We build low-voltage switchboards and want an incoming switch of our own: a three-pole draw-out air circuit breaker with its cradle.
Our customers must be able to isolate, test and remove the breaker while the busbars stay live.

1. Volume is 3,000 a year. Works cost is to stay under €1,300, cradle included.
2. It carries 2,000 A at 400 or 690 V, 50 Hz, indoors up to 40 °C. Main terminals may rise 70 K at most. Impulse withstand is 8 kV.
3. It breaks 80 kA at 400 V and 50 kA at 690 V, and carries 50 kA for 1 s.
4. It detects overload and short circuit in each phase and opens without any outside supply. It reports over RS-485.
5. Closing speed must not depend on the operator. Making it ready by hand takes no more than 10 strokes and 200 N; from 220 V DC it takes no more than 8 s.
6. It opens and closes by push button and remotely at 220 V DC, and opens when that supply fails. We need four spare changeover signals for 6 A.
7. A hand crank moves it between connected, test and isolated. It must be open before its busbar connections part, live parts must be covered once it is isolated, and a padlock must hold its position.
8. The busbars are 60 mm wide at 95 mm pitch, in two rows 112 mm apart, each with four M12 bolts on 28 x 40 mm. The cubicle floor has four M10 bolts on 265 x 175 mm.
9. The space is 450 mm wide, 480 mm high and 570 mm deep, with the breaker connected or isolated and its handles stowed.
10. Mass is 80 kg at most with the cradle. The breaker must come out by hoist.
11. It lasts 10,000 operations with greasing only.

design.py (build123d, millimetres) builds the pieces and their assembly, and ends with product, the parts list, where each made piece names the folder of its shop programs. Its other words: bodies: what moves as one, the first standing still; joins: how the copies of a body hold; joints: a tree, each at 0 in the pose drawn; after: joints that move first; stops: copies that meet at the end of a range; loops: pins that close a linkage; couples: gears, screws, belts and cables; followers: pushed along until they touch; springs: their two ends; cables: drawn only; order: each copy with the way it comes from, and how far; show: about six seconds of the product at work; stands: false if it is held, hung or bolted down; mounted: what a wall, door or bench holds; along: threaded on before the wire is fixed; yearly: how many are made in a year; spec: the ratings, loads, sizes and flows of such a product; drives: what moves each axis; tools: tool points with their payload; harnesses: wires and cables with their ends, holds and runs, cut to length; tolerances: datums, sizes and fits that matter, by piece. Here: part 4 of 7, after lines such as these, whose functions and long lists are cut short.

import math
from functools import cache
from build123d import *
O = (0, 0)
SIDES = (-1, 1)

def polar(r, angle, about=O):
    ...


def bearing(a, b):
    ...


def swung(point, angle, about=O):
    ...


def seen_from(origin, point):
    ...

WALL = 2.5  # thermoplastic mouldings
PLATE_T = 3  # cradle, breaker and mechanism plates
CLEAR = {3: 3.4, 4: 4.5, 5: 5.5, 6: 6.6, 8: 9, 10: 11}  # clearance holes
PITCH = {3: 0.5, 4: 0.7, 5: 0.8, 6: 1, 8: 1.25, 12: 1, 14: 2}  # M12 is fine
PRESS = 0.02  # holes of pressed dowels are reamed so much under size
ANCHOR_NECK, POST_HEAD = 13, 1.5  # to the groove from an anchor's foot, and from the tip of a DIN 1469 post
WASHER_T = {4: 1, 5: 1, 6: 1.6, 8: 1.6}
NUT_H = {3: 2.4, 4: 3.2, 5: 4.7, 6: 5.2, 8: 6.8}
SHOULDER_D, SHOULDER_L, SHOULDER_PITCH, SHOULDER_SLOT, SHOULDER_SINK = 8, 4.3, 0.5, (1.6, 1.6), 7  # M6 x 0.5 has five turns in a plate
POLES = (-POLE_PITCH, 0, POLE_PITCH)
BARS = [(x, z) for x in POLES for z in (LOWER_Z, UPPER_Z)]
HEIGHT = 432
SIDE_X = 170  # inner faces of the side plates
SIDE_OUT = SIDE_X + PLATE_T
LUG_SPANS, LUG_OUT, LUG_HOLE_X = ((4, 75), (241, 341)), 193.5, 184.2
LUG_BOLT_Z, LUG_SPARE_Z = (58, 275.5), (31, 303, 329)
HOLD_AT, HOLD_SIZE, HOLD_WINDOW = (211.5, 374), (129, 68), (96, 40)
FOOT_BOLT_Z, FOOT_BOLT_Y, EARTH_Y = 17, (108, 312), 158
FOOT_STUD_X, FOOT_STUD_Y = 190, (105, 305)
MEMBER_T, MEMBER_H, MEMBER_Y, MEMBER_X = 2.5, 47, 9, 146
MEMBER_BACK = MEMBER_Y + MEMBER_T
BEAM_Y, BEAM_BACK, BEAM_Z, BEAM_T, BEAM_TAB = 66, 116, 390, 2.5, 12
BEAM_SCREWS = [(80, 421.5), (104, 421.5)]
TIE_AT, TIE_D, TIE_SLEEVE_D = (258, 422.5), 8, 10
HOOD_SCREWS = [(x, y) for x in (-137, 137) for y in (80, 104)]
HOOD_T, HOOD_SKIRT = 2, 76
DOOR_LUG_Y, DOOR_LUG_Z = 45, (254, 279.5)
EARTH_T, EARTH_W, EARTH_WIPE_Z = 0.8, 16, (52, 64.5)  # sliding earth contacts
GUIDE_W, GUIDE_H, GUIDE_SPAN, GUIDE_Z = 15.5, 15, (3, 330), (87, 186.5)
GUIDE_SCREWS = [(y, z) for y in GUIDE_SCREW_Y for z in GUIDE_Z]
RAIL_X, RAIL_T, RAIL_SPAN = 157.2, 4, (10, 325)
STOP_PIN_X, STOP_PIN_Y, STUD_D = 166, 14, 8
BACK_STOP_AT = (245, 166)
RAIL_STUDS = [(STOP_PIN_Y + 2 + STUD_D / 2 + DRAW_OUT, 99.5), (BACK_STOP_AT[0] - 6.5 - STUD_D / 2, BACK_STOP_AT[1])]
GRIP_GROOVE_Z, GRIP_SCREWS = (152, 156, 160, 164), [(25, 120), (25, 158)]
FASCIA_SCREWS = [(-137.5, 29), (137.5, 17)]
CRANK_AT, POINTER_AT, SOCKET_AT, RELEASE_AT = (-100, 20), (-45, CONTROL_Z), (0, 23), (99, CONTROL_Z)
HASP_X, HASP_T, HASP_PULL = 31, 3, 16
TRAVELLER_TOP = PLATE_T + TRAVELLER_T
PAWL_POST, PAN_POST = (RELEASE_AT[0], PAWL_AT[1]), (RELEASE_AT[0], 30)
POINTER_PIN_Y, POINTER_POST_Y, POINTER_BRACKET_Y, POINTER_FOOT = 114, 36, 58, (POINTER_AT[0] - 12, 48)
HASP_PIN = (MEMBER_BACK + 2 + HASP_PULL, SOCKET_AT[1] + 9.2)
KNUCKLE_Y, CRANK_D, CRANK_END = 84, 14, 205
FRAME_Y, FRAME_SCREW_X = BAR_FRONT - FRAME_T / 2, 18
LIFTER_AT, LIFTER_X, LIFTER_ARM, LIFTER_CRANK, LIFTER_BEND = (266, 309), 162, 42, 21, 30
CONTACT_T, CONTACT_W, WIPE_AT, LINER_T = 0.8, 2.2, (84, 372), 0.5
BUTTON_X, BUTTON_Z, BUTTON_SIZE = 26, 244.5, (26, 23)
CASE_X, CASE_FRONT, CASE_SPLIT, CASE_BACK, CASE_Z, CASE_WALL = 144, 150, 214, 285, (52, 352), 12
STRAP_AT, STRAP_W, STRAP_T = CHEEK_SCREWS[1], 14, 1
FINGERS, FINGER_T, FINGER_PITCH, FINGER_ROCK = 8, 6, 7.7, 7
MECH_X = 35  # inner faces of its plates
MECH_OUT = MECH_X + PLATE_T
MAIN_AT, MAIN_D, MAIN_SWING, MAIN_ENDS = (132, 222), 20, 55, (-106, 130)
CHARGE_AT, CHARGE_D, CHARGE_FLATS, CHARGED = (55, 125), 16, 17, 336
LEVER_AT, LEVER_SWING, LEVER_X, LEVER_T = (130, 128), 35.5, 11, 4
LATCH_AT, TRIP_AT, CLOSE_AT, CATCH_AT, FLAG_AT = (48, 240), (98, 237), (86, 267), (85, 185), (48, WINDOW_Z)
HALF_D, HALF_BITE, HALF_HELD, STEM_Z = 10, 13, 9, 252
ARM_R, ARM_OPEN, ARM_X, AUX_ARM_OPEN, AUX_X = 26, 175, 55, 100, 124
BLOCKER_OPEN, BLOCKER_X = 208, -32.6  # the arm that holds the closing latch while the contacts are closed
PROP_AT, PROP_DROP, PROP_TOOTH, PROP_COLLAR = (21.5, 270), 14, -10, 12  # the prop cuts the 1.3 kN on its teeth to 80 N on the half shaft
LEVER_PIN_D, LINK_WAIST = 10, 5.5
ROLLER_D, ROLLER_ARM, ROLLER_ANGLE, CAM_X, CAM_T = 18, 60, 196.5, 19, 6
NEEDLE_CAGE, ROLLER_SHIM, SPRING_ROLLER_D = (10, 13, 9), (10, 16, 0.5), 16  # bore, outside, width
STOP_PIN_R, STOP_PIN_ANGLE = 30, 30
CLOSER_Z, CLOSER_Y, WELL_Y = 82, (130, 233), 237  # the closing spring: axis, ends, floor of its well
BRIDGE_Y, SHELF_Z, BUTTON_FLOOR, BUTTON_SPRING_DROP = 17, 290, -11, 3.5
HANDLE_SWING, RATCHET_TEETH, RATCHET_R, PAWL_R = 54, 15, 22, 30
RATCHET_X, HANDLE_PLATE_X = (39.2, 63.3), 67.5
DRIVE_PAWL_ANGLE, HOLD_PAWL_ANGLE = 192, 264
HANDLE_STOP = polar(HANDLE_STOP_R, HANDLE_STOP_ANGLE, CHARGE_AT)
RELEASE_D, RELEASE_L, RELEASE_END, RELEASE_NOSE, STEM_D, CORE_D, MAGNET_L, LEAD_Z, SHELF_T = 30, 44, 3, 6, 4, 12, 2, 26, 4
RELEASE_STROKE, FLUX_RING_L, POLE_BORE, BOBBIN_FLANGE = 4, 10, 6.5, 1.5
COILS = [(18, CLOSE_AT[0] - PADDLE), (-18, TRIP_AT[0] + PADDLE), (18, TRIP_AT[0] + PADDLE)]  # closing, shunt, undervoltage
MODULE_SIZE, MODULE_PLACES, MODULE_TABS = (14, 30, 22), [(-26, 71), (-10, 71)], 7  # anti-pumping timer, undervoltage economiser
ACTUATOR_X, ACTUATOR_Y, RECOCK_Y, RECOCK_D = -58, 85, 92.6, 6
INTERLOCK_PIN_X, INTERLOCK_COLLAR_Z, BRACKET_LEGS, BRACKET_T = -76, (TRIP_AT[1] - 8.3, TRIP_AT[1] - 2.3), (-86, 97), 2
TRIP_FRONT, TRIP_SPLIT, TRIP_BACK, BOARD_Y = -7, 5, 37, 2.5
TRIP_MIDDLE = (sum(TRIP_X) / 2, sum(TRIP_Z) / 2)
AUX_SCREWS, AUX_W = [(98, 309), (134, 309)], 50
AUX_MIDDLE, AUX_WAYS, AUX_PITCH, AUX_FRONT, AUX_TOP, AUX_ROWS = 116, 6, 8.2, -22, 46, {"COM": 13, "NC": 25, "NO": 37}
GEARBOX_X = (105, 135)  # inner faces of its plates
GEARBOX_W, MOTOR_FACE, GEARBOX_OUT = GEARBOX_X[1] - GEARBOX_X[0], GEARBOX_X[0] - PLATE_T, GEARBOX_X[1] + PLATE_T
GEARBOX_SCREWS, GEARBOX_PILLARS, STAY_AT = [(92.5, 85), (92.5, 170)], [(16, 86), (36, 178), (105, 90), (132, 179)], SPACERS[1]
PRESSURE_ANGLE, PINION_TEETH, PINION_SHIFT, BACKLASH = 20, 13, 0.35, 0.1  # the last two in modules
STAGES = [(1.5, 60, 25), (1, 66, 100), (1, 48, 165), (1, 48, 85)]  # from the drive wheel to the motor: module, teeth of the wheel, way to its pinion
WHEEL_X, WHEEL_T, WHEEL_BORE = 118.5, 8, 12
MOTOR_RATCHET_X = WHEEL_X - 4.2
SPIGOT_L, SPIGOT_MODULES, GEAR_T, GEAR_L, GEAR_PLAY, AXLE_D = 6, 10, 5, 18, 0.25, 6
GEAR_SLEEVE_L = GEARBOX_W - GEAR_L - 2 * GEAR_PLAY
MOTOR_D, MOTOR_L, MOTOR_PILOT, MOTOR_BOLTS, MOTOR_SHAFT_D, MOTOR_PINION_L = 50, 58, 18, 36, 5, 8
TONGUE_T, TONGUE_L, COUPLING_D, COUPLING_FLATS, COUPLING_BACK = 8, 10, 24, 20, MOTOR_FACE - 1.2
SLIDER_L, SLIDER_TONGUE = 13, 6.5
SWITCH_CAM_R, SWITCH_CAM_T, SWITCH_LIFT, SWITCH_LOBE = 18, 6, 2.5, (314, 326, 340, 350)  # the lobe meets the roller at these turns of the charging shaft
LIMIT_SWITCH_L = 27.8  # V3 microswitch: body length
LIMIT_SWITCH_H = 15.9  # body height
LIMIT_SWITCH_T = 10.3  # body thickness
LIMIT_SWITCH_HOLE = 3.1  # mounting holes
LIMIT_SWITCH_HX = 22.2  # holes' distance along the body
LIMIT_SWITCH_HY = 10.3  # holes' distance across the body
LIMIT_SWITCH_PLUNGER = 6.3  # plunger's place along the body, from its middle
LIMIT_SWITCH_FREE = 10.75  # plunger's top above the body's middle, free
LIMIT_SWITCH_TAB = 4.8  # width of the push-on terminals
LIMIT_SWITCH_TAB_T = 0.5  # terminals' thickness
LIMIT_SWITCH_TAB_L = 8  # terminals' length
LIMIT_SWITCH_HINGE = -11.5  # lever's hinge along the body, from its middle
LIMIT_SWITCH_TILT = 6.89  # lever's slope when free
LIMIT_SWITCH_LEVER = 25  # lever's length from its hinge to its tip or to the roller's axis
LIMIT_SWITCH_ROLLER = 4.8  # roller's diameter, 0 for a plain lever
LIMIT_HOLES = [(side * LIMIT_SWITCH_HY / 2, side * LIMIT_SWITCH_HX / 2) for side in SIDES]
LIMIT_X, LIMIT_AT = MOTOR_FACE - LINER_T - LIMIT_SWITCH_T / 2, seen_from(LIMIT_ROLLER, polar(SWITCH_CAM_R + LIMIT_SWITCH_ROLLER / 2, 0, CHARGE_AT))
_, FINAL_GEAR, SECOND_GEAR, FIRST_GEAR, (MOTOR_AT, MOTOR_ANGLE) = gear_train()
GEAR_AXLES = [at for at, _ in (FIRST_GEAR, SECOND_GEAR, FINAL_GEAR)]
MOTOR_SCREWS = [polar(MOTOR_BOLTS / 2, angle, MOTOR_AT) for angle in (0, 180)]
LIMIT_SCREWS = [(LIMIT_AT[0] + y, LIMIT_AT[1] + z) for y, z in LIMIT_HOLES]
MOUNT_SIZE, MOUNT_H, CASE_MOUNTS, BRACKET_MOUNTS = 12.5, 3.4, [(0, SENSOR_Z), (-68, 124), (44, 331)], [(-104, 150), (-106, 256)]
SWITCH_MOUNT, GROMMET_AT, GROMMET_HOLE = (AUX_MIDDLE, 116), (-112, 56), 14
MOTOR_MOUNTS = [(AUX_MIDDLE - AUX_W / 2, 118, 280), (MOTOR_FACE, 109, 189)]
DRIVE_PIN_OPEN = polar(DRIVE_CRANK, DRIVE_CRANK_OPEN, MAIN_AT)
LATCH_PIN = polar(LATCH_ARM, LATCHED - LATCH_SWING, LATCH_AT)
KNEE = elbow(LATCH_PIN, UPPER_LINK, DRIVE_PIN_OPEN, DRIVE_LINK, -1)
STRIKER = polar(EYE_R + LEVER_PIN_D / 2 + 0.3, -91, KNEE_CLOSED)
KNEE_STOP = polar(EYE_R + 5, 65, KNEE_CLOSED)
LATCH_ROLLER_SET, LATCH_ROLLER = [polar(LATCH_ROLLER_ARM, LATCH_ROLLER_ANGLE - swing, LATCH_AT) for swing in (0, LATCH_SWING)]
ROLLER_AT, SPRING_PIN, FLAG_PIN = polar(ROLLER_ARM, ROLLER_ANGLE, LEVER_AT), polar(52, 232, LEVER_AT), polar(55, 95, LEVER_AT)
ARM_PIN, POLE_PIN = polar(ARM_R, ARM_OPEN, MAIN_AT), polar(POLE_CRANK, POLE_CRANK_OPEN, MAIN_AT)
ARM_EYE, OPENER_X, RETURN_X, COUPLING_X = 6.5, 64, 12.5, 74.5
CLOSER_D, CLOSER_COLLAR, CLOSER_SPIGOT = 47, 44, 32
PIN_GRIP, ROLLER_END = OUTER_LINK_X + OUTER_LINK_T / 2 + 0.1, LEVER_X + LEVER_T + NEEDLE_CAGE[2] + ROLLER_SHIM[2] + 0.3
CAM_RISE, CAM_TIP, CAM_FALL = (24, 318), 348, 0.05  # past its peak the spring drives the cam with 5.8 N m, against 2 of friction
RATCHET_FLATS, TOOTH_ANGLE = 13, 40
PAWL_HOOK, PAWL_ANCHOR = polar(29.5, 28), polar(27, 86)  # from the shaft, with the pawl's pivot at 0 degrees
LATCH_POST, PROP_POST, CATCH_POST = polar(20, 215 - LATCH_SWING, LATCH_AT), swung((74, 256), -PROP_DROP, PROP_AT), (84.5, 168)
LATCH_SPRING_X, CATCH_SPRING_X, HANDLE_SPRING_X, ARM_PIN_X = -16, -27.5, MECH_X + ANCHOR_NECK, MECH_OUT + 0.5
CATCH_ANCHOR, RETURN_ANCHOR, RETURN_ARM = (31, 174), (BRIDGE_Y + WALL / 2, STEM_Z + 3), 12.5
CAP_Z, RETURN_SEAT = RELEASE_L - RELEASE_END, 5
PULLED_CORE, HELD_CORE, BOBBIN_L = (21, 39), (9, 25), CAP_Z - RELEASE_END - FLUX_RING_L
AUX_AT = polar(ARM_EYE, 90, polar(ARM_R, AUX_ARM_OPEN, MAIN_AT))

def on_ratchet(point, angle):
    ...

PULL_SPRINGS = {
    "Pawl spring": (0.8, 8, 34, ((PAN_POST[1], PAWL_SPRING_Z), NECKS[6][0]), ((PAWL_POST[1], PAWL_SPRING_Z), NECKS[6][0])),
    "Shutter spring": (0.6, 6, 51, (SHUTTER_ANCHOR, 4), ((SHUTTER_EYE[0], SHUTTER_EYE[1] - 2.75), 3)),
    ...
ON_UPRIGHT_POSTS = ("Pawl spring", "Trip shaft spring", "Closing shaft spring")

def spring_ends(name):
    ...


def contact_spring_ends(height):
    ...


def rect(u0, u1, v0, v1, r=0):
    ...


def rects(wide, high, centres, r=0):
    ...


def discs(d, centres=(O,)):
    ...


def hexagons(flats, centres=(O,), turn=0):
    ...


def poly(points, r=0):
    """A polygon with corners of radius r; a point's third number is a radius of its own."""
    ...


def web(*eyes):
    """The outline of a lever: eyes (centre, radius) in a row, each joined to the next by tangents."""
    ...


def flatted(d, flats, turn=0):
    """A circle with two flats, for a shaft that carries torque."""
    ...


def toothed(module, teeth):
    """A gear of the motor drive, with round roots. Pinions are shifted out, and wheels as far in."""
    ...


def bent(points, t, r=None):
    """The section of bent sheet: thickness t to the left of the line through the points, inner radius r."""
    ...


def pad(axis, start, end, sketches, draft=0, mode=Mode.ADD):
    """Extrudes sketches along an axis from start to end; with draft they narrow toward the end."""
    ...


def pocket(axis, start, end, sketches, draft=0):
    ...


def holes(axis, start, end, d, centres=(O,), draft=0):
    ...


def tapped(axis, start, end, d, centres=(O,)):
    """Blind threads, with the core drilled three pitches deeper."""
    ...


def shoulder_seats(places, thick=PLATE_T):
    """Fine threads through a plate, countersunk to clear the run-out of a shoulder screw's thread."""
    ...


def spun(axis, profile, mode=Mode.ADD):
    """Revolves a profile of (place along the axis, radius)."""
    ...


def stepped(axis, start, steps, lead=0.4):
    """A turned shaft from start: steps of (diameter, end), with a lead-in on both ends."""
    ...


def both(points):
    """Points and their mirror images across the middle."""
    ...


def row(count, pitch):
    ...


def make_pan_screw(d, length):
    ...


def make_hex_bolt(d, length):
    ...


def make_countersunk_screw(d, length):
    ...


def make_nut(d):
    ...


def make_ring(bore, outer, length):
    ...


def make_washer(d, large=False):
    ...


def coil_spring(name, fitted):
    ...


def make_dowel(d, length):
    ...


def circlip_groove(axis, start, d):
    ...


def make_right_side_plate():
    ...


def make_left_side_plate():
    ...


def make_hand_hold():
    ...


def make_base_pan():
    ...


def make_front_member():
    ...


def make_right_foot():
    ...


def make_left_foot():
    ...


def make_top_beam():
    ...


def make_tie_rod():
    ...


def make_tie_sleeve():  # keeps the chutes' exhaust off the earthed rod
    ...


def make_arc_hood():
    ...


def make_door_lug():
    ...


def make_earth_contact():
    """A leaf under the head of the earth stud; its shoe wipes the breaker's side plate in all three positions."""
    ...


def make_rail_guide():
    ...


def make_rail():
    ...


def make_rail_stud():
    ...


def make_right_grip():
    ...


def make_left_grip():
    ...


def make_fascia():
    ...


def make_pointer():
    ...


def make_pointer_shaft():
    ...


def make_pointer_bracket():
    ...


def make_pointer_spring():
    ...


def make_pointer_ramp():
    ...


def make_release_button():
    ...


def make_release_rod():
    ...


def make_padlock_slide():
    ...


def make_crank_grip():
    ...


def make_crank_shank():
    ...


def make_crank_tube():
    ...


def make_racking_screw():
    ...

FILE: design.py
def half_shaft(left, notch_x, edge, sense, upright, level):
    """A shaft cut to a little under half its section where the latch passes; cross pins work it."""
    with BuildPart() as part:
        stepped("X", left, [(8, 0.2 - MECH_X), (HALF_D, MECH_X - 0.2), (8, MECH_OUT)])
        pocket("X", *notch_x, poly([polar(HALF_D / 2, edge), *[polar(12, edge + sense * a) for a in (10, 100, 185)], polar(HALF_D / 2, edge + sense * 195)]))
        holes("Z", -HALF_D, HALF_D, 4 - PRESS, [(x, 0) for x in upright])
        holes("Y", -HALF_D, HALF_D, 4 - PRESS, [(x, 0) for x in level])
    return part.part


def make_trip_half_shaft():
    return half_shaft(INTERLOCK_PIN_X - 5, (-7.5, 10.5), bearing(TRIP_AT, PROP_AT) + HALF_BITE - 90, 1, (ACTUATOR_X, -BUTTON_X, -RETURN_X), [INTERLOCK_PIN_X, *[x for x, _ in COILS[1:]]])


def make_closing_half_shaft():
    return half_shaft(-MECH_OUT, (-MECH_X, 5.5 - MECH_X), bearing(CLOSE_AT, CATCH_AT) - HALF_BITE + 90, -1, (RETURN_X, BUTTON_X), [COILS[0][0]])


def make_closing_latch():
    """While the contacts are closed an arm of the main shaft stands on its tail and keeps it off the half shaft, so CLOSE does nothing."""
    slope = 65
    touch = polar(4.05, slope, polar(STOP_PIN_R, STOP_PIN_ANGLE, CHARGE_AT))  # the cam's stop pin bears here
    tip, back, (arm_y, arm_z) = CLOSE_AT[0] + HALF_D / 2 + 0.8, KNEE_STOP[0] - 5, polar(ARM_R, BLOCKER_OPEN + MAIN_SWING, MAIN_AT)
    tail = arm_z - ARM_EYE - 0.1
    outline = [polar(1.5, slope + 90, touch), polar(8, slope - 90, touch), (93, 176, 5), (arm_y + 5, tail - 7, 2), (arm_y + 5, tail, 1), (back, tail, 3), (back, 244, 8), (tip + 7, 256, 5),
               (tip + 7, 275), (tip, 275), (tip, 260, 1), (80, 244, 10), (76, 185, 20), (79, 160, 20)]
    with BuildPart() as part:
        pad("X", 0, 4, poly([(*seen_from(CATCH_AT, p), *p[2:]) for p in outline]) & discs(2 * (math.dist(CATCH_AT, CLOSE_AT) - 0.15)))
        holes("X", 0, 4, SHOULDER_D)
        holes("X", 0, 4, 3 - PRESS, [seen_from(CATCH_AT, CATCH_POST)])
    return part.part


def make_charging_shaft():
    seat = HANDLE_PLATE_X - 0.1
    with BuildPart() as part:
        stepped("X", -MECH_OUT - 2, [(CHARGE_D - 0.04, seat), (12, COUPLING_X + TONGUE_L)])
        pad("X", 11.2 - MECH_OUT, MECH_OUT - 11.2, hexagons(CHARGE_FLATS))
        pocket("X", RATCHET_X[0], seat, rects(6, 20, both([(RATCHET_FLATS / 2 + 3.01, 0)])))
        pocket("X", COUPLING_X - 0.5, COUPLING_X + TONGUE_L, rects(6, 20, both([(TONGUE_T / 2 + 2.95, 0)])))  # tongue for the motor drive
        circlip_groove("X", HANDLE_PLATE_X + PLATE_T + 0.1, 12)
    return part.part


@cache
def make_charging_cam():
    def roller(turn, lift):  # the roller's centre, seen from the turning cam
        return seen_from(CHARGE_AT, swung(swung(ROLLER_AT, lift, LEVER_AT), -turn, CHARGE_AT))

    def lift(turn):  # an even rise with eased ends, then a fall that drives the stop pin onto its latch
        part = min(max((turn - CAM_RISE[0]) / (CAM_RISE[1] - CAM_RISE[0]), 0), 1)
        return LEVER_SWING * (part - 0.5 * math.sin(2 * math.pi * part) / (2 * math.pi)) - CAM_FALL * max(turn - CAM_RISE[1], 0)

    def flank(turn):
        before, here, after = (roller(t, lift(t)) for t in (turn - 1, turn, turn + 1))
        return polar(ROLLER_D / 2 + 0.03, bearing(before, after) - 90, here)

    fall = [seen_from(CHARGE_AT, polar(ROLLER_ARM - ROLLER_D / 2 - 0.5, ROLLER_ANGLE + a, LEVER_AT)) for a in (14, 0)]
    with BuildPart() as part:
        with BuildSketch(mode=Mode.PRIVATE) as outline:
            with BuildLine():
                rise = Spline(*[flank(turn) for turn in range(0, CAM_TIP + 1, 12)])
                cliff = ThreePointArc(rise @ 1, *fall)
                RadiusArc(cliff @ 1, rise @ 0, -ROLLER_D / 2)
            make_face()
        pad("X", -CAM_T / 2, CAM_T / 2, outline.sketch)
        pocket("X", -CAM_T, CAM_T, hexagons(CHARGE_FLATS - PRESS))
        holes("X", -CAM_T, CAM_T, 8 - PRESS, [polar(STOP_PIN_R, STOP_PIN_ANGLE - CHARGED)])
    return part.part


@cache
def make_ratchet_wheel():
    step = 360 / RATCHET_TEETH
    with BuildPart() as part:
        pad("X", 0, 4, poly([point for k in range(RATCHET_TEETH) for point in ((*polar(RATCHET_R - 4, TOOTH_ANGLE + k * step), 0.5), polar(RATCHET_R, TOOTH_ANGLE + k * step), polar(RATCHET_R, TOOTH_ANGLE + k * step + 3))]))
        pocket("X", 0, 4, flatted(CHARGE_D + 0.06, RATCHET_FLATS + 0.1))
    return part.part


def make_ratchet_sleeve():
    return make_ring(CHARGE_D + 0.2, 20, RATCHET_X[1] - RATCHET_X[0] - 4)


@cache
def make_ratchet_pawl():
    pivot = (PAWL_R, 0)
    outline = [polar(RATCHET_R + 2, 3), polar(RATCHET_R + 0.8, TOOTH_ANGLE - 20), polar(RATCHET_R - 3.3, TOOTH_ANGLE - 0.6), polar(RATCHET_R + 4, TOOTH_ANGLE - 0.6), (*polar(PAWL_R + 4, TOOTH_ANGLE - 4), 3), polar(PAWL_R + 6, 4)]
    with BuildPart() as part:
        pad("X", 0, 4, [discs(13.6), poly([(*seen_from(pivot, p), *p[2:]) for p in outline])])
        holes("X", 0, 4, SHOULDER_D)
        holes("X", 0, 4, 3 - PRESS, [seen_from(pivot, PAWL_HOOK)])
    return part.part


@cache
def make_closing_lever():
    striker, roller, pin, flag_pin = (seen_from(LEVER_AT, p) for p in (STRIKER, ROLLER_AT, SPRING_PIN, FLAG_PIN))
    with BuildPart() as part:
        pad("X", -LEVER_T / 2, LEVER_T / 2, [web((O, 14), (striker, 8), (flag_pin, 7), (O, 14), (roller, 10), (pin, 10), (O, 14)), poly([O, flag_pin, striker]), poly([O, roller, pin])])
        for d, centres in ((14, [O]), (8, [striker, pin]), (10, [roller]), (6 - PRESS, [flag_pin])):
            holes("X", -LEVER_T, LEVER_T, d, centres)
    return part.part


def make_lever_shaft():
    seat = LEVER_X + LEVER_T
    with BuildPart() as part:
        stepped("X", -MECH_OUT, [(12, 0.2 - MECH_X), (13.8, -seat), (14.03, -LEVER_X), (18, LEVER_X), (14.03, seat), (13.8, MECH_X - 0.2), (12, MECH_OUT)])
    return part.part


@cache
def make_lever_pin():
    with BuildPart() as part:
        stepped("X", -LEVER_X - LEVER_T, [(8.03, -LEVER_X), (LEVER_PIN_D, LEVER_X), (8.03, LEVER_X + LEVER_T)])
    return part.part


def make_roller_axle():
    seat = LEVER_X + LEVER_T
    with BuildPart() as part:
        stepped("X", -ROLLER_END - 3, [(9.99, -seat), (10.03, seat), (9.99, ROLLER_END + 3)])
        for start in (-ROLLER_END - 1.1, ROLLER_END + 0.1):
            circlip_groove("X", start, 10)
    return part.part


def make_cam_roller():
    return make_ring(NEEDLE_CAGE[1] + 0.02, ROLLER_D, NEEDLE_CAGE[2] + 0.1)


def make_spring_roller():
    return make_ring(LEVER_PIN_D + 0.04, SPRING_ROLLER_D, 2 * LEVER_X - 0.2)


def make_spring_plunger():
    collar = CLOSER_Y[0]
    with BuildPart() as part:
        stepped("Y", SPRING_PIN[0] + SPRING_ROLLER_D / 2, [(20, collar - 4), (CLOSER_COLLAR, collar), (CLOSER_SPIGOT, collar + 4), (13.85, collar + 77)], 1)
        fillet([edge for edge in part.edges().filter_by(GeomType.CIRCLE).filter_by_position(Axis.Y, collar - 4.1, collar + 4.1) if edge.radius < 11], 1)
    return part.part


def make_spring_seat():
    collar = CLOSER_Y[1]
    with BuildPart() as part:
        stepped("Y", collar - 66, [(24, collar - 6), (CLOSER_SPIGOT, collar), (CLOSER_COLLAR, WELL_Y), (20.05, WELL_Y + 7)], 0.5)
        holes("Y", collar - 66, WELL_Y + 7, 14)
    return part.part


def make_closing_spring():
    return coil_spring("Closing spring", CLOSER_Y[1] - CLOSER_Y[0])


# ---- Releases: the nose points to -Z. A half shaft takes 11 N; the coils pull 26 N at 70 % of their voltage, and the springs push 18 N at least
@cache
def make_release_can():
    with BuildPart() as part:
        stepped("Z", -RELEASE_NOSE, [(12, -PITCH[12]), (10.6, 0), (RELEASE_D, RELEASE_L)])
        holes("Z", RELEASE_L, RELEASE_END, RELEASE_D - 4)
        holes("Z", RELEASE_L, RELEASE_L - RELEASE_END, RELEASE_D - 2)
        holes("Z", -RELEASE_NOSE, RELEASE_END, 7)
        holes("Y", 0, RELEASE_D, 6, [(0, LEAD_Z)])  # for the coil's leads
    return part.part


@cache
def make_pulling_pole():
    """Guides the stem, houses the return spring and leaves the core an air gap of its stroke."""
    top = PULLED_CORE[0] - RELEASE_STROKE
    with BuildPart() as part:
        stepped("Z", -RELEASE_NOSE, [(7.04, RELEASE_END), (CORE_D, top)])
        holes("Z", -RELEASE_NOSE, top, STEM_D + 0.1)
        holes("Z", top, RETURN_SEAT, 6)
    return part.part


@cache
def make_stem_bush():
    top = HELD_CORE[0] - RELEASE_STROKE  # its head keeps the fallen core off the can's floor
    with BuildPart() as part:
        stepped("Z", -RELEASE_NOSE, [(7.04, RELEASE_END), (10, top)])
        holes("Z", -RELEASE_NOSE, top, STEM_D + 0.1)
    return part.part


@cache
def make_flux_ring():
    """Leads the flux from the can into the side of the core, so that only the working gap pulls."""
    with BuildPart() as part:
        stepped("Z", 0, [(RELEASE_D - 3.96, FLUX_RING_L)])
        holes("Z", 0, FLUX_RING_L, CORE_D + 0.5)
    return part.part


@cache
def make_release_cap():
    with BuildPart() as part:
        stepped("Z", 0, [(RELEASE_D - 1.95, RELEASE_END)])
    return part.part


@cache
def make_release_bobbin():
    length, rim, bore, wall = BOBBIN_L, RELEASE_D / 2 - 2.2, CORE_D / 2 + 0.25, BOBBIN_FLANGE
    with BuildPart() as part:
        spun("Z", [(0, bore), (0, rim), (wall - 0.15, rim), (wall, bore + 1), (length - wall, bore + 1), (length - wall + 0.15, rim), (length, rim), (length, bore), (length / 2, bore - 0.15)])
    return part.part


def make_release_winding():
    return make_ring(CORE_D + 2.5, RELEASE_D - 5.5, BOBBIN_L - 2 * BOBBIN_FLANGE)


def release_core(start, end):
    with BuildPart() as part:
        stepped("Z", start, [(CORE_D, end)], 0.2)
        holes("Z", start, end, STEM_D - PRESS)
    return part.part


@cache
def make_pulled_core():
    return release_core(*PULLED_CORE)


@cache
def make_held_core():
    return release_core(*HELD_CORE)


def plunger(reach, top):
    """A non-magnetic stem, pressed through its core. Where it reaches the cap it keeps the core off it."""
    with BuildPart() as part:
        stepped("Z", -reach, [(STEM_D, top)])
    return part.part


def make_closing_plunger():
    return plunger(SHELF_Z + SHELF_T - CLOSE_AT[1] - 2.1, CAP_Z)


def make_shunt_plunger():
    return plunger(SHELF_Z + SHELF_T - TRIP_AT[1] - 2.1, CAP_Z)


def make_undervoltage_plunger():
    return plunger(SHELF_Z + SHELF_T - TRIP_AT[1] - 2.1, HELD_CORE[1] + 6)


def make_actuator_plunger():
    return plunger(TRIP_AT[0] - ACTUATOR_Y - 2.1, HELD_CORE[1] + 6)


def make_actuator_collar():
    flange = ACTUATOR_Y - RECOCK_Y
    with BuildPart() as part:
        stepped("Z", flange - 3, [(6.5, flange), (20, -RELEASE_NOSE - 0.1)], 0.2)
        holes("Z", flange - 3, 0, STEM_D - PRESS)
    return part.part


@cache
def make_holding_pole():
    with BuildPart() as part:
        stepped("Z", HELD_CORE[1] - CAP_Z, [(CORE_D, 0), (RELEASE_D - 1.95, RELEASE_END)], 0.2)
        holes("Z", HELD_CORE[1] - CAP_Z, 0, POLE_BORE)
    return part.part


def make_magnet_pole():
    """Leads the magnet's flux to the actuator's core, which it holds until the coil's pulse cancels it."""
    return make_ring(POLE_BORE, CORE_D, CAP_Z - MAGNET_L - HELD_CORE[1])


def make_magnet():
    return make_ring(POLE_BORE, CORE_D, MAGNET_L)


def make_return_spring():
    return coil_spring("Return spring", PULLED_CORE[0] - RETURN_SEAT)


def make_release_spring():
    return coil_spring("Release spring", CAP_Z - HELD_CORE[1])


# ---- Motor drive
def make_motor_plate():
    root, (low, high) = CASE_FRONT - 3 * PLATE_T, (74, 186)
    with BuildPart() as part:
        pad("X", -PLATE_T, 0, poly([(7, 78), (50, 78), (56, 58), (76, 58), (88, low), (root, low, 0), (root, high, 0), (126, high), (106, 206), (97, 251, 22), (42, 251, 22)], 6))
        pad("Z", low, high, bent([(0, root), (0, CASE_FRONT), (-21, CASE_FRONT)], PLATE_T))
        holes("Y", root, CASE_FRONT, CLEAR[6], [(x - GEARBOX_X[0], z) for x, z in GEARBOX_SCREWS])
        for d, centres in ((CHARGE_D + 2, [CHARGE_AT]), (MOTOR_PILOT, [MOTOR_AT]), (AXLE_D - PRESS, GEAR_AXLES), (6.2, [HANDLE_STOP]), (CLEAR[5], [*GEARBOX_PILLARS, STAY_AT]), (CLEAR[4], MOTOR_SCREWS), (3, LIMIT_SCREWS)):
            holes("X", -PLATE_T, 0, d, centres)
    return part.part


def make_gearbox_plate():
    with BuildPart() as part:
        pad("X", 0, PLATE_T, poly([(7, 78), (112, 78), (143, 186), (64, 206), (28, 184)], 6))
        for d, centres in ((WHEEL_BORE + 2, [CHARGE_AT]), (AXLE_D + 0.05, GEAR_AXLES), (CLEAR[5], GEARBOX_PILLARS)):  # the axles locate it
            holes("X", 0, PLATE_T, d, centres)
    return part.part


@cache
def make_gearbox_pillar():
    with BuildPart() as part:
        stepped("Z", 0, [(10, GEARBOX_W)])
        tapped("Z", 0, 10, 5)
        tapped("Z", GEARBOX_W, GEARBOX_W - 10, 5)
    return part.part


def make_earth_strap():
    """Bonds the gearbox, and through its stay the mechanism, to the breaker plate that the earth contact wipes."""
    (low_y, low_z), (high_y, high_z), half, face = GEARBOX_PILLARS[3], STRAP_AT, STRAP_W / 2, CASE_X + PLATE_T
    with BuildPart() as part:
        pad("Z", high_z - half, high_z + half, bent([(face, high_y + half), (face, CASE_FRONT - 6), (GEARBOX_OUT, CASE_FRONT - 6), (GEARBOX_OUT, low_y - half)], STRAP_T))
        pad("X", GEARBOX_OUT, GEARBOX_OUT + STRAP_T, rect(low_y - half, low_y + half, low_z - half, high_z))
        holes("X", GEARBOX_OUT, GEARBOX_OUT + STRAP_T, CLEAR[5], [(low_y, low_z)])
        holes("X", face, face + STRAP_T, CLEAR[6], [STRAP_AT])
    return part.part


def make_gearbox_stay():
    length = MOTOR_FACE - MECH_OUT
    with BuildPart() as part:
        stepped("Z", -10, [(5, -2), (3.9, 1)], 0.5)
        pad("Z", 0, length, hexagons(10))
        tapped("Z", length, length - 10, 5)
    return part.part


def make_coupling_slider():
    """The middle of an Oldham coupling: its slot and its tongue cross, so the two shafts need not be in line."""
    with BuildPart() as part:
        stepped("X", 0, [(COUPLING_D, SLIDER_L + SLIDER_TONGUE)])
        pocket("X", 0, TONGUE_L + 0.3, rects(TONGUE_T, 2 * COUPLING_D, [O]))
        pocket("X", SLIDER_L, SLIDER_L + SLIDER_TONGUE, [rect(-COUPLING_D, COUPLING_D, side * (TONGUE_T / 2 - 0.05), side * COUPLING_D) for side in SIDES])
    return part.part

def make_coupling_shaft():
    """Its fork takes the slider's tongue. It carries the switch cam and a ratchet wheel; the drive wheel runs free on it."""
    seat = WHEEL_X - 0.1
    with BuildPart() as part:
        stepped("X", COUPLING_X + SLIDER_L + 0.2, [(COUPLING_D, COUPLING_BACK), (CHARGE_D - 0.04, seat), (WHEEL_BORE - 0.04, GEARBOX_OUT + 4)])
        pocket("X", COUPLING_X, COUPLING_X + SLIDER_L + SLIDER_TONGUE + 0.4, rects(2 * COUPLING_D, TONGUE_T, [O]))
        pocket("X", COUPLING_BACK - SWITCH_CAM_T, COUPLING_BACK, rects(6, 20, both([(COUPLING_FLATS / 2 + 3, 0)])))
        pocket("X", MOTOR_RATCHET_X, seat, rects(6, 20, both([(RATCHET_FLATS / 2 + 3, 0)])))
        circlip_groove("X", GEARBOX_OUT + 1.2, WHEEL_BORE)
    return part.part


def make_drive_wheel():
    """Its pawl turns the ratchet wheel, and lets the shaft run ahead under the handle or as the breaker closes."""
    with BuildPart() as part:
        pad("X", 0, WHEEL_T, toothed(*STAGES[0][:2]))
        holes("X", 0, WHEEL_T, WHEEL_BORE + 2)
        shoulder_seats(lateral(0, [polar(PAWL_R, DRIVE_PAWL_ANGLE)], LEFT), WHEEL_T)
        holes("X", 0, WHEEL_T, 3 - PRESS, [swung(PAWL_ANCHOR, DRIVE_PAWL_ANGLE)])
    return part.part


def stage_pinion(stage):
    """It runs on a fixed axle, and carries the wheel of the next faster stage on its spigot."""
    module = STAGES[stage][0]
    with BuildPart() as part:
        stepped("X", 0, [(SPIGOT_MODULES * module + 2 * PRESS, GEAR_L)])
        pad("X", SPIGOT_L, GEAR_L, toothed(module, PINION_TEETH))
        holes("X", 0, GEAR_L, AXLE_D + 0.05)
    return part.part


def stage_wheel(stage):
    with BuildPart() as part:
        pad("X", SPIGOT_L - GEAR_T, SPIGOT_L, toothed(*STAGES[stage][:2]))
        holes("X", 0, SPIGOT_L, SPIGOT_MODULES * STAGES[stage - 1][0])
    return part.part


def make_final_pinion():
    return stage_pinion(0)


def make_final_wheel():
    return stage_wheel(1)


@cache
def make_reduction_pinion():
    return stage_pinion(1)


@cache
def make_reduction_wheel():
    return stage_wheel(2)


def make_motor_pinion():
    with BuildPart() as part:
        pad("X", 0, MOTOR_PINION_L, toothed(STAGES[-1][0], PINION_TEETH))
        holes("X", 0, MOTOR_PINION_L, MOTOR_SHAFT_D - PRESS)
    return part.part


def make_gear_sleeve():
    return make_ring(AXLE_D + 0.2, 9, GEAR_SLEEVE_L)


def make_switch_cam():
    """Just past the peak of the charging cams its lobe stops the motor and lights the panel's lamp."""
    lobe = [polar(SWITCH_CAM_R + lift, -turn) for turn, lift in zip(SWITCH_LOBE, (-0.1, SWITCH_LIFT, SWITCH_LIFT, -0.1))]
    with BuildPart() as part:
        pad("X", -SWITCH_CAM_T, 0, [discs(2 * SWITCH_CAM_R), poly([O, lobe[0], (*lobe[1], 3), (*lobe[2], 3), lobe[3]])])
        pocket("X", -SWITCH_CAM_T, 0, flatted(COUPLING_D + 0.2, COUPLING_FLATS + 0.2))
    return part.part


def make_switch_liner():
    with BuildPart() as part:
        pad("X", -LINER_T, 0, poly([(-11, -15), (22, -15), (22, 4), (10, 28), (-11, 28)], 2))
        holes("X", -LINER_T, 0, CLEAR[3], LIMIT_HOLES)
    return part.part


# ---- Bought units
def make_motor_case():
    with BuildPart() as part:
        spun("X", [(-MOTOR_L - 3, 0), (-MOTOR_L - 3, 8, 1), (-MOTOR_L, 8), (-MOTOR_L, MOTOR_D / 2, 1), (0, MOTOR_D / 2, 2), (0, MOTOR_PILOT / 2 - 0.02), (2.5, MOTOR_PILOT / 2 - 0.02, 0.5), (2.5, 0)])
        holes("X", -MOTOR_L - 3, 2.5, MOTOR_SHAFT_D + 0.05)
        tapped("X", 0, -7, 4, both([(MOTOR_BOLTS / 2, 0)]))
    return part.part


def make_motor_shaft():
    with BuildPart() as part:
        stepped("X", -MOTOR_L - 3, [(MOTOR_SHAFT_D, PLATE_T + MOTOR_PINION_L + 1)])
    return part.part


def make_limit_switch_body():
    mid = LIMIT_SWITCH_T / 2
    with BuildPart() as body:
        with Locations((0, 0, mid)):
            Box(LIMIT_SWITCH_L, LIMIT_SWITCH_H, LIMIT_SWITCH_T)
        fillet(body.edges().filter_by(Axis.Z), 1)
        with Locations(*[(LIMIT_SWITCH_HINGE, LIMIT_SWITCH_H / 2 + 0.2, z) for z in (1.2, LIMIT_SWITCH_T - 1.2)]):
            Box(3, 2, 2.4)  # ears that hold the lever's pin
        with Locations((LIMIT_SWITCH_HINGE, LIMIT_SWITCH_H / 2 + 0.25, mid)):
            Cylinder(0.8, LIMIT_SWITCH_T - 2, mode=Mode.SUBTRACT)
        with Locations(*[(s * LIMIT_SWITCH_HX / 2, -s * LIMIT_SWITCH_HY / 2, mid) for s in (-1, 1)]):
            Cylinder(LIMIT_SWITCH_HOLE / 2, LIMIT_SWITCH_T, mode=Mode.SUBTRACT)
        with Locations((0, 0, LIMIT_SWITCH_T)):
            Box(14, 8, 0.5, mode=Mode.SUBTRACT)  # the sunk field for the ratings
        with Locations(Location((LIMIT_SWITCH_PLUNGER, LIMIT_SWITCH_H / 2, mid), (90, 0, 0))):
            Cylinder(2, 12, mode=Mode.SUBTRACT)
        with Locations((-9, -LIMIT_SWITCH_H / 2 - LIMIT_SWITCH_TAB_L / 2 + 0.5, mid)):
            Box(LIMIT_SWITCH_TAB_T, LIMIT_SWITCH_TAB_L + 1, LIMIT_SWITCH_TAB)  # common
        with Locations(*[(LIMIT_SWITCH_L / 2 + LIMIT_SWITCH_TAB_L / 2 - 0.5, y, mid) for y in (4.5, -1.5)]):
            Box(LIMIT_SWITCH_TAB_L + 1, LIMIT_SWITCH_TAB_T, LIMIT_SWITCH_TAB)  # normally closed, normally open
        with Locations(Location((-9, -LIMIT_SWITCH_H / 2 - LIMIT_SWITCH_TAB_L + 3, mid), (0, 90, 0))):
            Cylinder(0.8, 3, mode=Mode.SUBTRACT)
        with Locations(Location((LIMIT_SWITCH_L / 2 + LIMIT_SWITCH_TAB_L - 3, 1.5, mid), (90, 0, 0))):
            Cylinder(0.8, 9, mode=Mode.SUBTRACT)
    return body.part


def make_limit_switch_lever():
    hinge, mid = LIMIT_SWITCH_H / 2 + 0.25, LIMIT_SWITCH_T / 2
    with BuildPart() as lever:
        with Locations((LIMIT_SWITCH_HINGE, hinge, mid)):
            Cylinder(0.7, LIMIT_SWITCH_T - 2.2)  # the pin that it swings on
        with Locations(Location((LIMIT_SWITCH_HINGE, hinge, mid), (0, 0, LIMIT_SWITCH_TILT))):
            with Locations((LIMIT_SWITCH_LEVER / 2, 0.65, 0)):
                Box(LIMIT_SWITCH_LEVER, 0.5, 4.4)
            if LIMIT_SWITCH_ROLLER:
                with Locations(*[(LIMIT_SWITCH_LEVER, 0.4 + LIMIT_SWITCH_ROLLER / 4 + 0.5, z) for z in (-1.95, 1.95)]):
                    Box(3, LIMIT_SWITCH_ROLLER / 2 + 1, 0.5)  # cheeks
                with Locations((LIMIT_SWITCH_LEVER, 1.2 + LIMIT_SWITCH_ROLLER / 2, 0)):
                    Cylinder(LIMIT_SWITCH_ROLLER / 2, 3.2)  # the roller, which turns on its rivet
                    Cylinder(0.8, 5)
        with Locations(Location((LIMIT_SWITCH_PLUNGER, LIMIT_SWITCH_FREE + 0.1, mid), (90, 0, 0))):
            Cylinder(1.5, 4, align=(Align.CENTER, Align.CENTER, Align.MIN))  # the plunger, which goes down with the lever
    return lever.part


def make_auxiliary_switch():
    middle, back = AUX_MIDDLE - AUX_X, CASE_FRONT - AUX_AT[0]
    with BuildPart() as part:
        pad("X", middle - AUX_W / 2, middle + AUX_W / 2, rect(AUX_FRONT, back, 4, AUX_TOP, 2))
        pad("Y", back, back - 3, rect(middle - AUX_W / 2, middle + AUX_W / 2, 40, 62, 2))
        holes("Y", 0, 30, CLEAR[5], [(x - AUX_X, z - AUX_AT[1]) for x, z in AUX_SCREWS])
        pad("Y", AUX_FRONT, AUX_FRONT - 8, rects(4.8, 0.8, [(middle + x, z) for x in row(AUX_WAYS, AUX_PITCH) for z in AUX_ROWS.values()]))  # 4.8 push-on tabs
        holes("Z", 4, 20, 14.2)
    return part.part


def make_auxiliary_plunger():
    with BuildPart() as part:
        spun("Z", [(0, 0), (0, 7, 3), (19, 7), (19, 0)])
    return part.part


@cache
def make_module(tabs):
    wide, long, high = MODULE_SIZE
    with BuildPart() as part:
        pad("Z", 0, high, rects(wide, long, [O], 1.5))
        pad("Z", high, high + 8, rects(2.8, 0.8, [(0, y) for y in row(tabs, MODULE_TABS)]))  # 2.8 push-on tabs
        tapped("Z", 0, 7, 4)
    return part.part


@cache
def make_tie_mount():
    with BuildPart() as part:
        pad("Z", 0, 1.2, rects(MOUNT_SIZE, MOUNT_SIZE, [O], 1))
        pad("Z", 1.2, MOUNT_H, rects(8, 8, [O], 1), 10)
        for axis in "XY":
            pocket(axis, -4, 4, rect(-1.5, 1.5, 1.2, 2.5))
    return part.part


def make_grommet():
    with BuildPart() as part:
        neck, lip = GROMMET_HOLE / 2, GROMMET_HOLE / 2 + 2.5
        spun("Z", [(-2, 5, 1), (-2, lip, 1.5), (0, lip), (0, neck), (BRACKET_T, neck), (BRACKET_T, lip), (BRACKET_T + 2, lip, 1.5), (BRACKET_T + 2, 5, 1)])
    return part.part


def make_hooked_spring(name):
    (wire, outer), length = PULL_SPRINGS[name][:2], math.dist(*spring_ends(name))
    mean = outer - wire
    with BuildPart() as part:
        pad("Z", mean, length - mean, discs(outer) - discs(outer - 2 * wire))
        for end, inward in ((0, 1), (length, -1)):
            pad("Z", end + inward * (mean - wire / 4), end + inward * outer, rects(mean, 1.2 * wire, [O]))
            with Locations((0, 0, end + inward * mean / 2)):
                Torus(mean / 2, wire / 2, rotation=(90, 0, 0))
    return part.part


def make_contact_spring(height):
    return coil_spring("Contact spring", math.dist(*contact_spring_ends(height)))


# ---- Places
UP, DOWN, FRONT, BACK, LEFT, RIGHT = (0, 0, 1), (0, 0, -1), (0, -1, 0), (0, 1, 0), (-1, 0, 0), (1, 0, 0)


def aim(point, way):
    return Plane(origin=point, z_dir=way).location


def turned(x, at, angle=0):
    return Location((x, *at), (angle, 0, 0))


def lateral(x, points, way):
    return [aim((x, y, z), way) for y, z in points]


def outboard(x, points):
    """On both sides, left first, with the piece's z pointing outward."""
    return lateral(-x, points, LEFT) + lateral(x, points, RIGHT)


def inboard(x, points):
    return lateral(-x, points, RIGHT) + lateral(x, points, LEFT)


def studs(x, points, out=1):
    return [Location((side * x, y, z), (0, 0, 90 - 90 * side * out)) for side in SIDES for y, z in points]


def facing(y, points, way=FRONT):
    return [Location((x, y, z), (-90 * way[1], 0, 0)) for x, z in points]


def standing(z, points, way=UP):
    return [aim((x, y, z), way) for x, y in points]


def spanning(x, a, b):
    return aim((x, *a), (0, *seen_from(a, b)))


def on_poles(points):
    return [(pole + x, v) for pole in POLES for x, v in points]


def at_limit_switch(y, z):
    return [LIMIT_X, LIMIT_AT[0] + y, LIMIT_AT[1] + z]


def spring_posts(length, loops):
    return [aim((x, *at), way) * Pos(0, 0, POST_HEAD - length) for x, at, way in loops]


def at_trip_unit(points):
    return [(TRIP_MIDDLE[0] + x, TRIP_MIDDLE[1] + z) for x, z in points]


FINGER_XS = [pole + x for pole in POLES for x in row(FINGERS, FINGER_PITCH)]
LUG_BOLTS = both([(LUG_HOLE_X, z) for z in LUG_BOLT_Z])
CLOSER_ENDS = [(y, CLOSER_Z) for y in CLOSER_Y]
BUTTON_SPRING_ENDS = [(y, BUTTON_Z - BUTTON_SPRING_DROP) for y in (BRIDGE_Y, BUTTON_FLOOR)]
PAWLS = [(MECH_OUT + 0.1, HOLD_PAWL_ANGLE, 45.5), *[(face - 4.1, DRIVE_PAWL_ANGLE, face - 7.5) for face in (HANDLE_PLATE_X, WHEEL_X)]]  # x, angle, x of its spring
SPRING_X = {"Pawl spring": PAN_POST[0], "Handle spring": HANDLE_SPRING_X, "Trip latch spring": LATCH_SPRING_X, "Prop spring": 0, "Closing latch spring": CATCH_SPRING_X, "Trip shaft spring": -RETURN_X, "Closing shaft spring": RETURN_X}
REDUCTION_PLACES = [turned(GEARBOX_X[0] + GEAR_PLAY, *FIRST_GEAR), turned(GEARBOX_X[1] - GEAR_PLAY - GEAR_L, *SECOND_GEAR)]
FINAL_PLACE = turned(GEARBOX_X[1] - GEAR_PLAY, *FINAL_GEAR) * Rot(0, 180, 0)
LIMIT_PLACE = Location(Plane((LIMIT_X - LIMIT_SWITCH_T / 2, *LIMIT_AT), UP, RIGHT))
RELEASES = [*standing(SHELF_Z + SHELF_T, COILS), *facing(ACTUATOR_Y, [(ACTUATOR_X, STEM_Z)])]
BOBBINS = [at * Pos(0, 0, RELEASE_END + FLUX_RING_L * (k > 1)) for k, at in enumerate(RELEASES)]
CLUSTERS = [Location((x, FRAME_Y, z), (0, turn, 0)) for x, z in BARS for turn in (0, 180)]
TIE_MOUNTS = [*facing(CASE_FRONT, CASE_MOUNTS), *facing(TRIP_BACK + BRACKET_T, BRACKET_MOUNTS, BACK), *standing(AUX_AT[1] + AUX_TOP, [SWITCH_MOUNT]), *[aim(at, LEFT) for at in MOTOR_MOUNTS]]
TRIP_UNIT = Pos(TRIP_MIDDLE[0], 0, TRIP_MIDDLE[1])
POINTER = Location((POINTER_AT[0], 0, POINTER_AT[1]), (0, 45, 0))
LINK_PINS = [*[(x, POLE_PIN) for x in POLES], (0, DRIVE_PIN_OPEN), (0, LATCH_PIN), (0, KNEE), (0, LATCH_ROLLER)]
CROSS_PINS = [(ACTUATOR_X, TRIP_AT, 90 - HALF_HELD), (-BUTTON_X, TRIP_AT, 90 - HALF_HELD), (COILS[1][0], TRIP_AT, -HALF_HELD), (COILS[2][0], TRIP_AT, -HALF_HELD),
              (BUTTON_X, CLOSE_AT, -90), (COILS[0][0], CLOSE_AT, 180), (INTERLOCK_PIN_X, TRIP_AT, 180 - HALF_HELD)]
RETURN_PINS = [(-RETURN_X, TRIP_AT, 90 - HALF_HELD), (RETURN_X, CLOSE_AT, -90)]
PIVOT_SCREWS = [(-MECH_X, CATCH_AT, RIGHT), (-MECH_OUT, FLAG_AT, LEFT), (MECH_OUT, FLAG_AT, RIGHT),
                (MECH_OUT, polar(PAWL_R, HOLD_PAWL_ANGLE, CHARGE_AT), RIGHT), *[(face, polar(PAWL_R, DRIVE_PAWL_ANGLE, CHARGE_AT), LEFT) for face in (HANDLE_PLATE_X, WHEEL_X)]]
ANCHOR_LOOPS, HOOK_LOOPS = [[(x, on_ratchet(post, angle), way) for (_, angle, x), way in zip(PAWLS, (RIGHT, LEFT, LEFT))] for post in (PAWL_ANCHOR, PAWL_HOOK)]
SPRING_POSTS = spring_posts(12, [*ANCHOR_LOOPS, (CATCH_SPRING_X, CATCH_ANCHOR, RIGHT)])
HOOK_POSTS = spring_posts(8, [*HOOK_LOOPS, (CATCH_SPRING_X, CATCH_POST, RIGHT)])


def hooked(name, x=None, ends=None):
    a, b = ends or spring_ends(name)
    across = RIGHT if name in ON_UPRIGHT_POSTS else (0, *polar(1, bearing(a, b) + 90))
    return Plane((x or SPRING_X[name], *a), across, (0, *seen_from(a, b))).location


def ratchet_spring_ends(angle):
    return [on_ratchet(end, angle) for end in spring_ends("Ratchet spring")]


if __name__ == "__main__":
    assembly = Compound(children=[
        Pos() * make_base_pan(),  # Base pan-1
        Pos() * make_front_member(),  # Front member-1
        Pos(-SIDE_X, 0, 0) * make_left_side_plate(),  # Left side plate-1
        Pos(SIDE_X, 0, 0) * make_right_side_plate(),  # Right side plate-1
        Pos(SIDE_X, DOOR_LUG_Y, 0) * make_door_lug(),  # Door lug-1
        Pos(-SIDE_OUT, 0, 0) * make_left_foot(),  # Left foot-1
        Pos(SIDE_OUT, 0, 0) * make_right_foot(),  # Right foot-1
        *[at * make_washer(6) for at in outboard(SIDE_OUT + PLATE_T, [(y, FOOT_BOLT_Z) for y in FOOT_BOLT_Y])],  # Foot washer
        *[at * make_hex_bolt(6, 12) for at in outboard(SIDE_OUT + PLATE_T + WASHER_T[6], [(y, FOOT_BOLT_Z) for y in FOOT_BOLT_Y])],  # Foot bolt
        *[at * make_earth_contact() for at in studs(0, [(EARTH_Y, 0)])],  # Earth contact
        *[at * make_hex_bolt(8, 35) for at in inboard(SIDE_X - PLATE_T - EARTH_T, [(EARTH_Y, FOOT_BOLT_Z)])],  # Earth stud
        *[at * make_nut(8) for x in (0, NUT_H[8] + 2 * WASHER_T[8]) for at in outboard(SIDE_OUT + PLATE_T + x, [(EARTH_Y, FOOT_BOLT_Z)])],  # Earth nut
        *[at * make_washer(8) for x in (NUT_H[8], NUT_H[8] + WASHER_T[8]) for at in outboard(SIDE_OUT + PLATE_T + x, [(EARTH_Y, FOOT_BOLT_Z)])],  # Earth washer
        *[at * make_countersunk_screw(5, 20) for at in standing(0, both([(FOOT_STUD_X, y) for y in FOOT_STUD_Y]), DOWN)],  # Foot stud
        *[at * make_washer(5, large=True) for at in standing(PLATE_T, both([(FOOT_STUD_X, y) for y in FOOT_STUD_Y]))],  # Stud washer
        *[at * make_nut(5) for at in standing(PLATE_T + WASHER_T[5], both([(FOOT_STUD_X, y) for y in FOOT_STUD_Y]))],  # Stud nut
        *[at * make_hand_hold() for at in studs(SIDE_OUT, [HOLD_AT])],  # Hand hold
        Pos() * make_top_beam(),  # Top beam-1
        turned(0, TIE_AT) * make_tie_rod(),  # Tie rod-1
        aim((-SIDE_X, *TIE_AT), RIGHT) * make_tie_sleeve(),  # Tie sleeve-1
        *[at * make_washer(5) for at in outboard(SIDE_OUT, [*BEAM_SCREWS, TIE_AT])],  # Beam washer
        *[at * make_pan_screw(5, 12) for at in outboard(SIDE_OUT + WASHER_T[5], [*BEAM_SCREWS, TIE_AT])],  # Beam screw
        Pos(0, 0, HEIGHT - BEAM_T - HOOD_T) * make_arc_hood(),  # Arc hood-1
        *[at * make_pan_screw(4, 10) for at in standing(HEIGHT, HOOD_SCREWS)],  # Hood screw
        *[at * make_nut(4) for at in standing(HEIGHT - BEAM_T - HOOD_T, HOOD_SCREWS, DOWN)],  # Hood nut
        *[Location((side * SIDE_X, 0, z), (0, 90 - 90 * side, 0)) * make_rail_guide() for side in SIDES for z in GUIDE_Z],  # Rail guide
        *[at * make_washer(5) for at in outboard(SIDE_OUT, GUIDE_SCREWS)],  # Guide washer
        *[at * make_pan_screw(5, 16) for at in outboard(SIDE_OUT + WASHER_T[5], GUIDE_SCREWS)],  # Guide screw
        *[aim((side * STOP_PIN_X, STOP_PIN_Y, z - way[2] * 6.5), way) * make_dowel(4, 20) for z, way in zip(GUIDE_Z, (UP, DOWN)) for side in SIDES],  # Stop pin
        *[at * make_hex_bolt(8, 12) for at in inboard(SIDE_X, [BACK_STOP_AT])],  # Back stop bolt
        *[at * make_washer(8) for at in outboard(SIDE_OUT, [BACK_STOP_AT, LIFTER_AT])],  # Side washer
        *[at * make_nut(8) for at in outboard(SIDE_OUT + WASHER_T[8], [BACK_STOP_AT, LIFTER_AT])],  # Side nut
        *[Pos(side * (RAIL_X + RAIL_T / 2), 0, 0) * make_rail() for side in SIDES],  # Rail
        *[at * make_rail_stud() for at in studs(RAIL_X + RAIL_T, RAIL_STUDS)],  # Rail stud
        Pos() * make_left_grip(),  # Left grip-1
        Pos() * make_right_grip(),  # Right grip-1
        *[at * make_pan_screw(4, 6) for at in outboard(RAIL_X + RAIL_T + 3, GRIP_SCREWS)],  # Grip screw

        Pos() * make_fascia(),  # Fascia-1
        *[at * make_pan_screw(4, 6) for at in facing(MEMBER_Y - WALL, FASCIA_SCREWS)],  # Fascia screw
        POINTER * make_pointer(),  # Pointer-1
        POINTER * make_pointer_shaft(),  # Pointer shaft-1
        *[POINTER * aim((3, y, 0), LEFT) * make_dowel(2, 14) for y in (POINTER_PIN_Y, POINTER_POST_Y)],  # Pointer pin
        Pos(POINTER_AT[0], 0, POINTER_AT[1]) * make_pointer_spring(),  # Pointer spring-1
        Pos(POINTER_AT[0], 0, PLATE_T) * make_pointer_bracket(),  # Pointer bracket-1
        Pos(*POINTER_FOOT, PLATE_T + 2) * make_pan_screw(4, 5),  # Pointer screw-1
        Pos(POINTER_AT[0] - 5, 0, TRAVELLER_TOP) * make_pointer_ramp(),  # Pointer ramp-1
        Pos(RELEASE_AT[0], 0, RELEASE_AT[1]) * make_release_button(),  # Release button-1
        Pos(RELEASE_AT[0], 0, RELEASE_AT[1]) * make_release_rod(),  # Release rod-1
        Pos(HASP_X, 0, 0) * make_padlock_slide(),  # Padlock slide-1
        aim((HASP_X + HASP_T / 2, *HASP_PIN), LEFT) * make_dowel(4, 40),  # Locking pin-1
        Pos(CRANK_AT[0], KNUCKLE_Y, CRANK_AT[1]) * make_crank_grip(),  # Crank grip-1
        Pos(CRANK_AT[0], KNUCKLE_Y, CRANK_AT[1]) * make_crank_shank(),  # Crank shank-1
        aim((CRANK_AT[0] - 6, KNUCKLE_Y, CRANK_AT[1]), RIGHT) * make_dowel(4, 12),  # Knuckle pin-1
        facing(MEMBER_BACK, [CRANK_AT], BACK)[0] * make_crank_tube(),  # Crank tube-1

        Pos(SOCKET_AT[0], 0, SOCKET_AT[1]) * make_racking_screw(),  # Racking screw-1
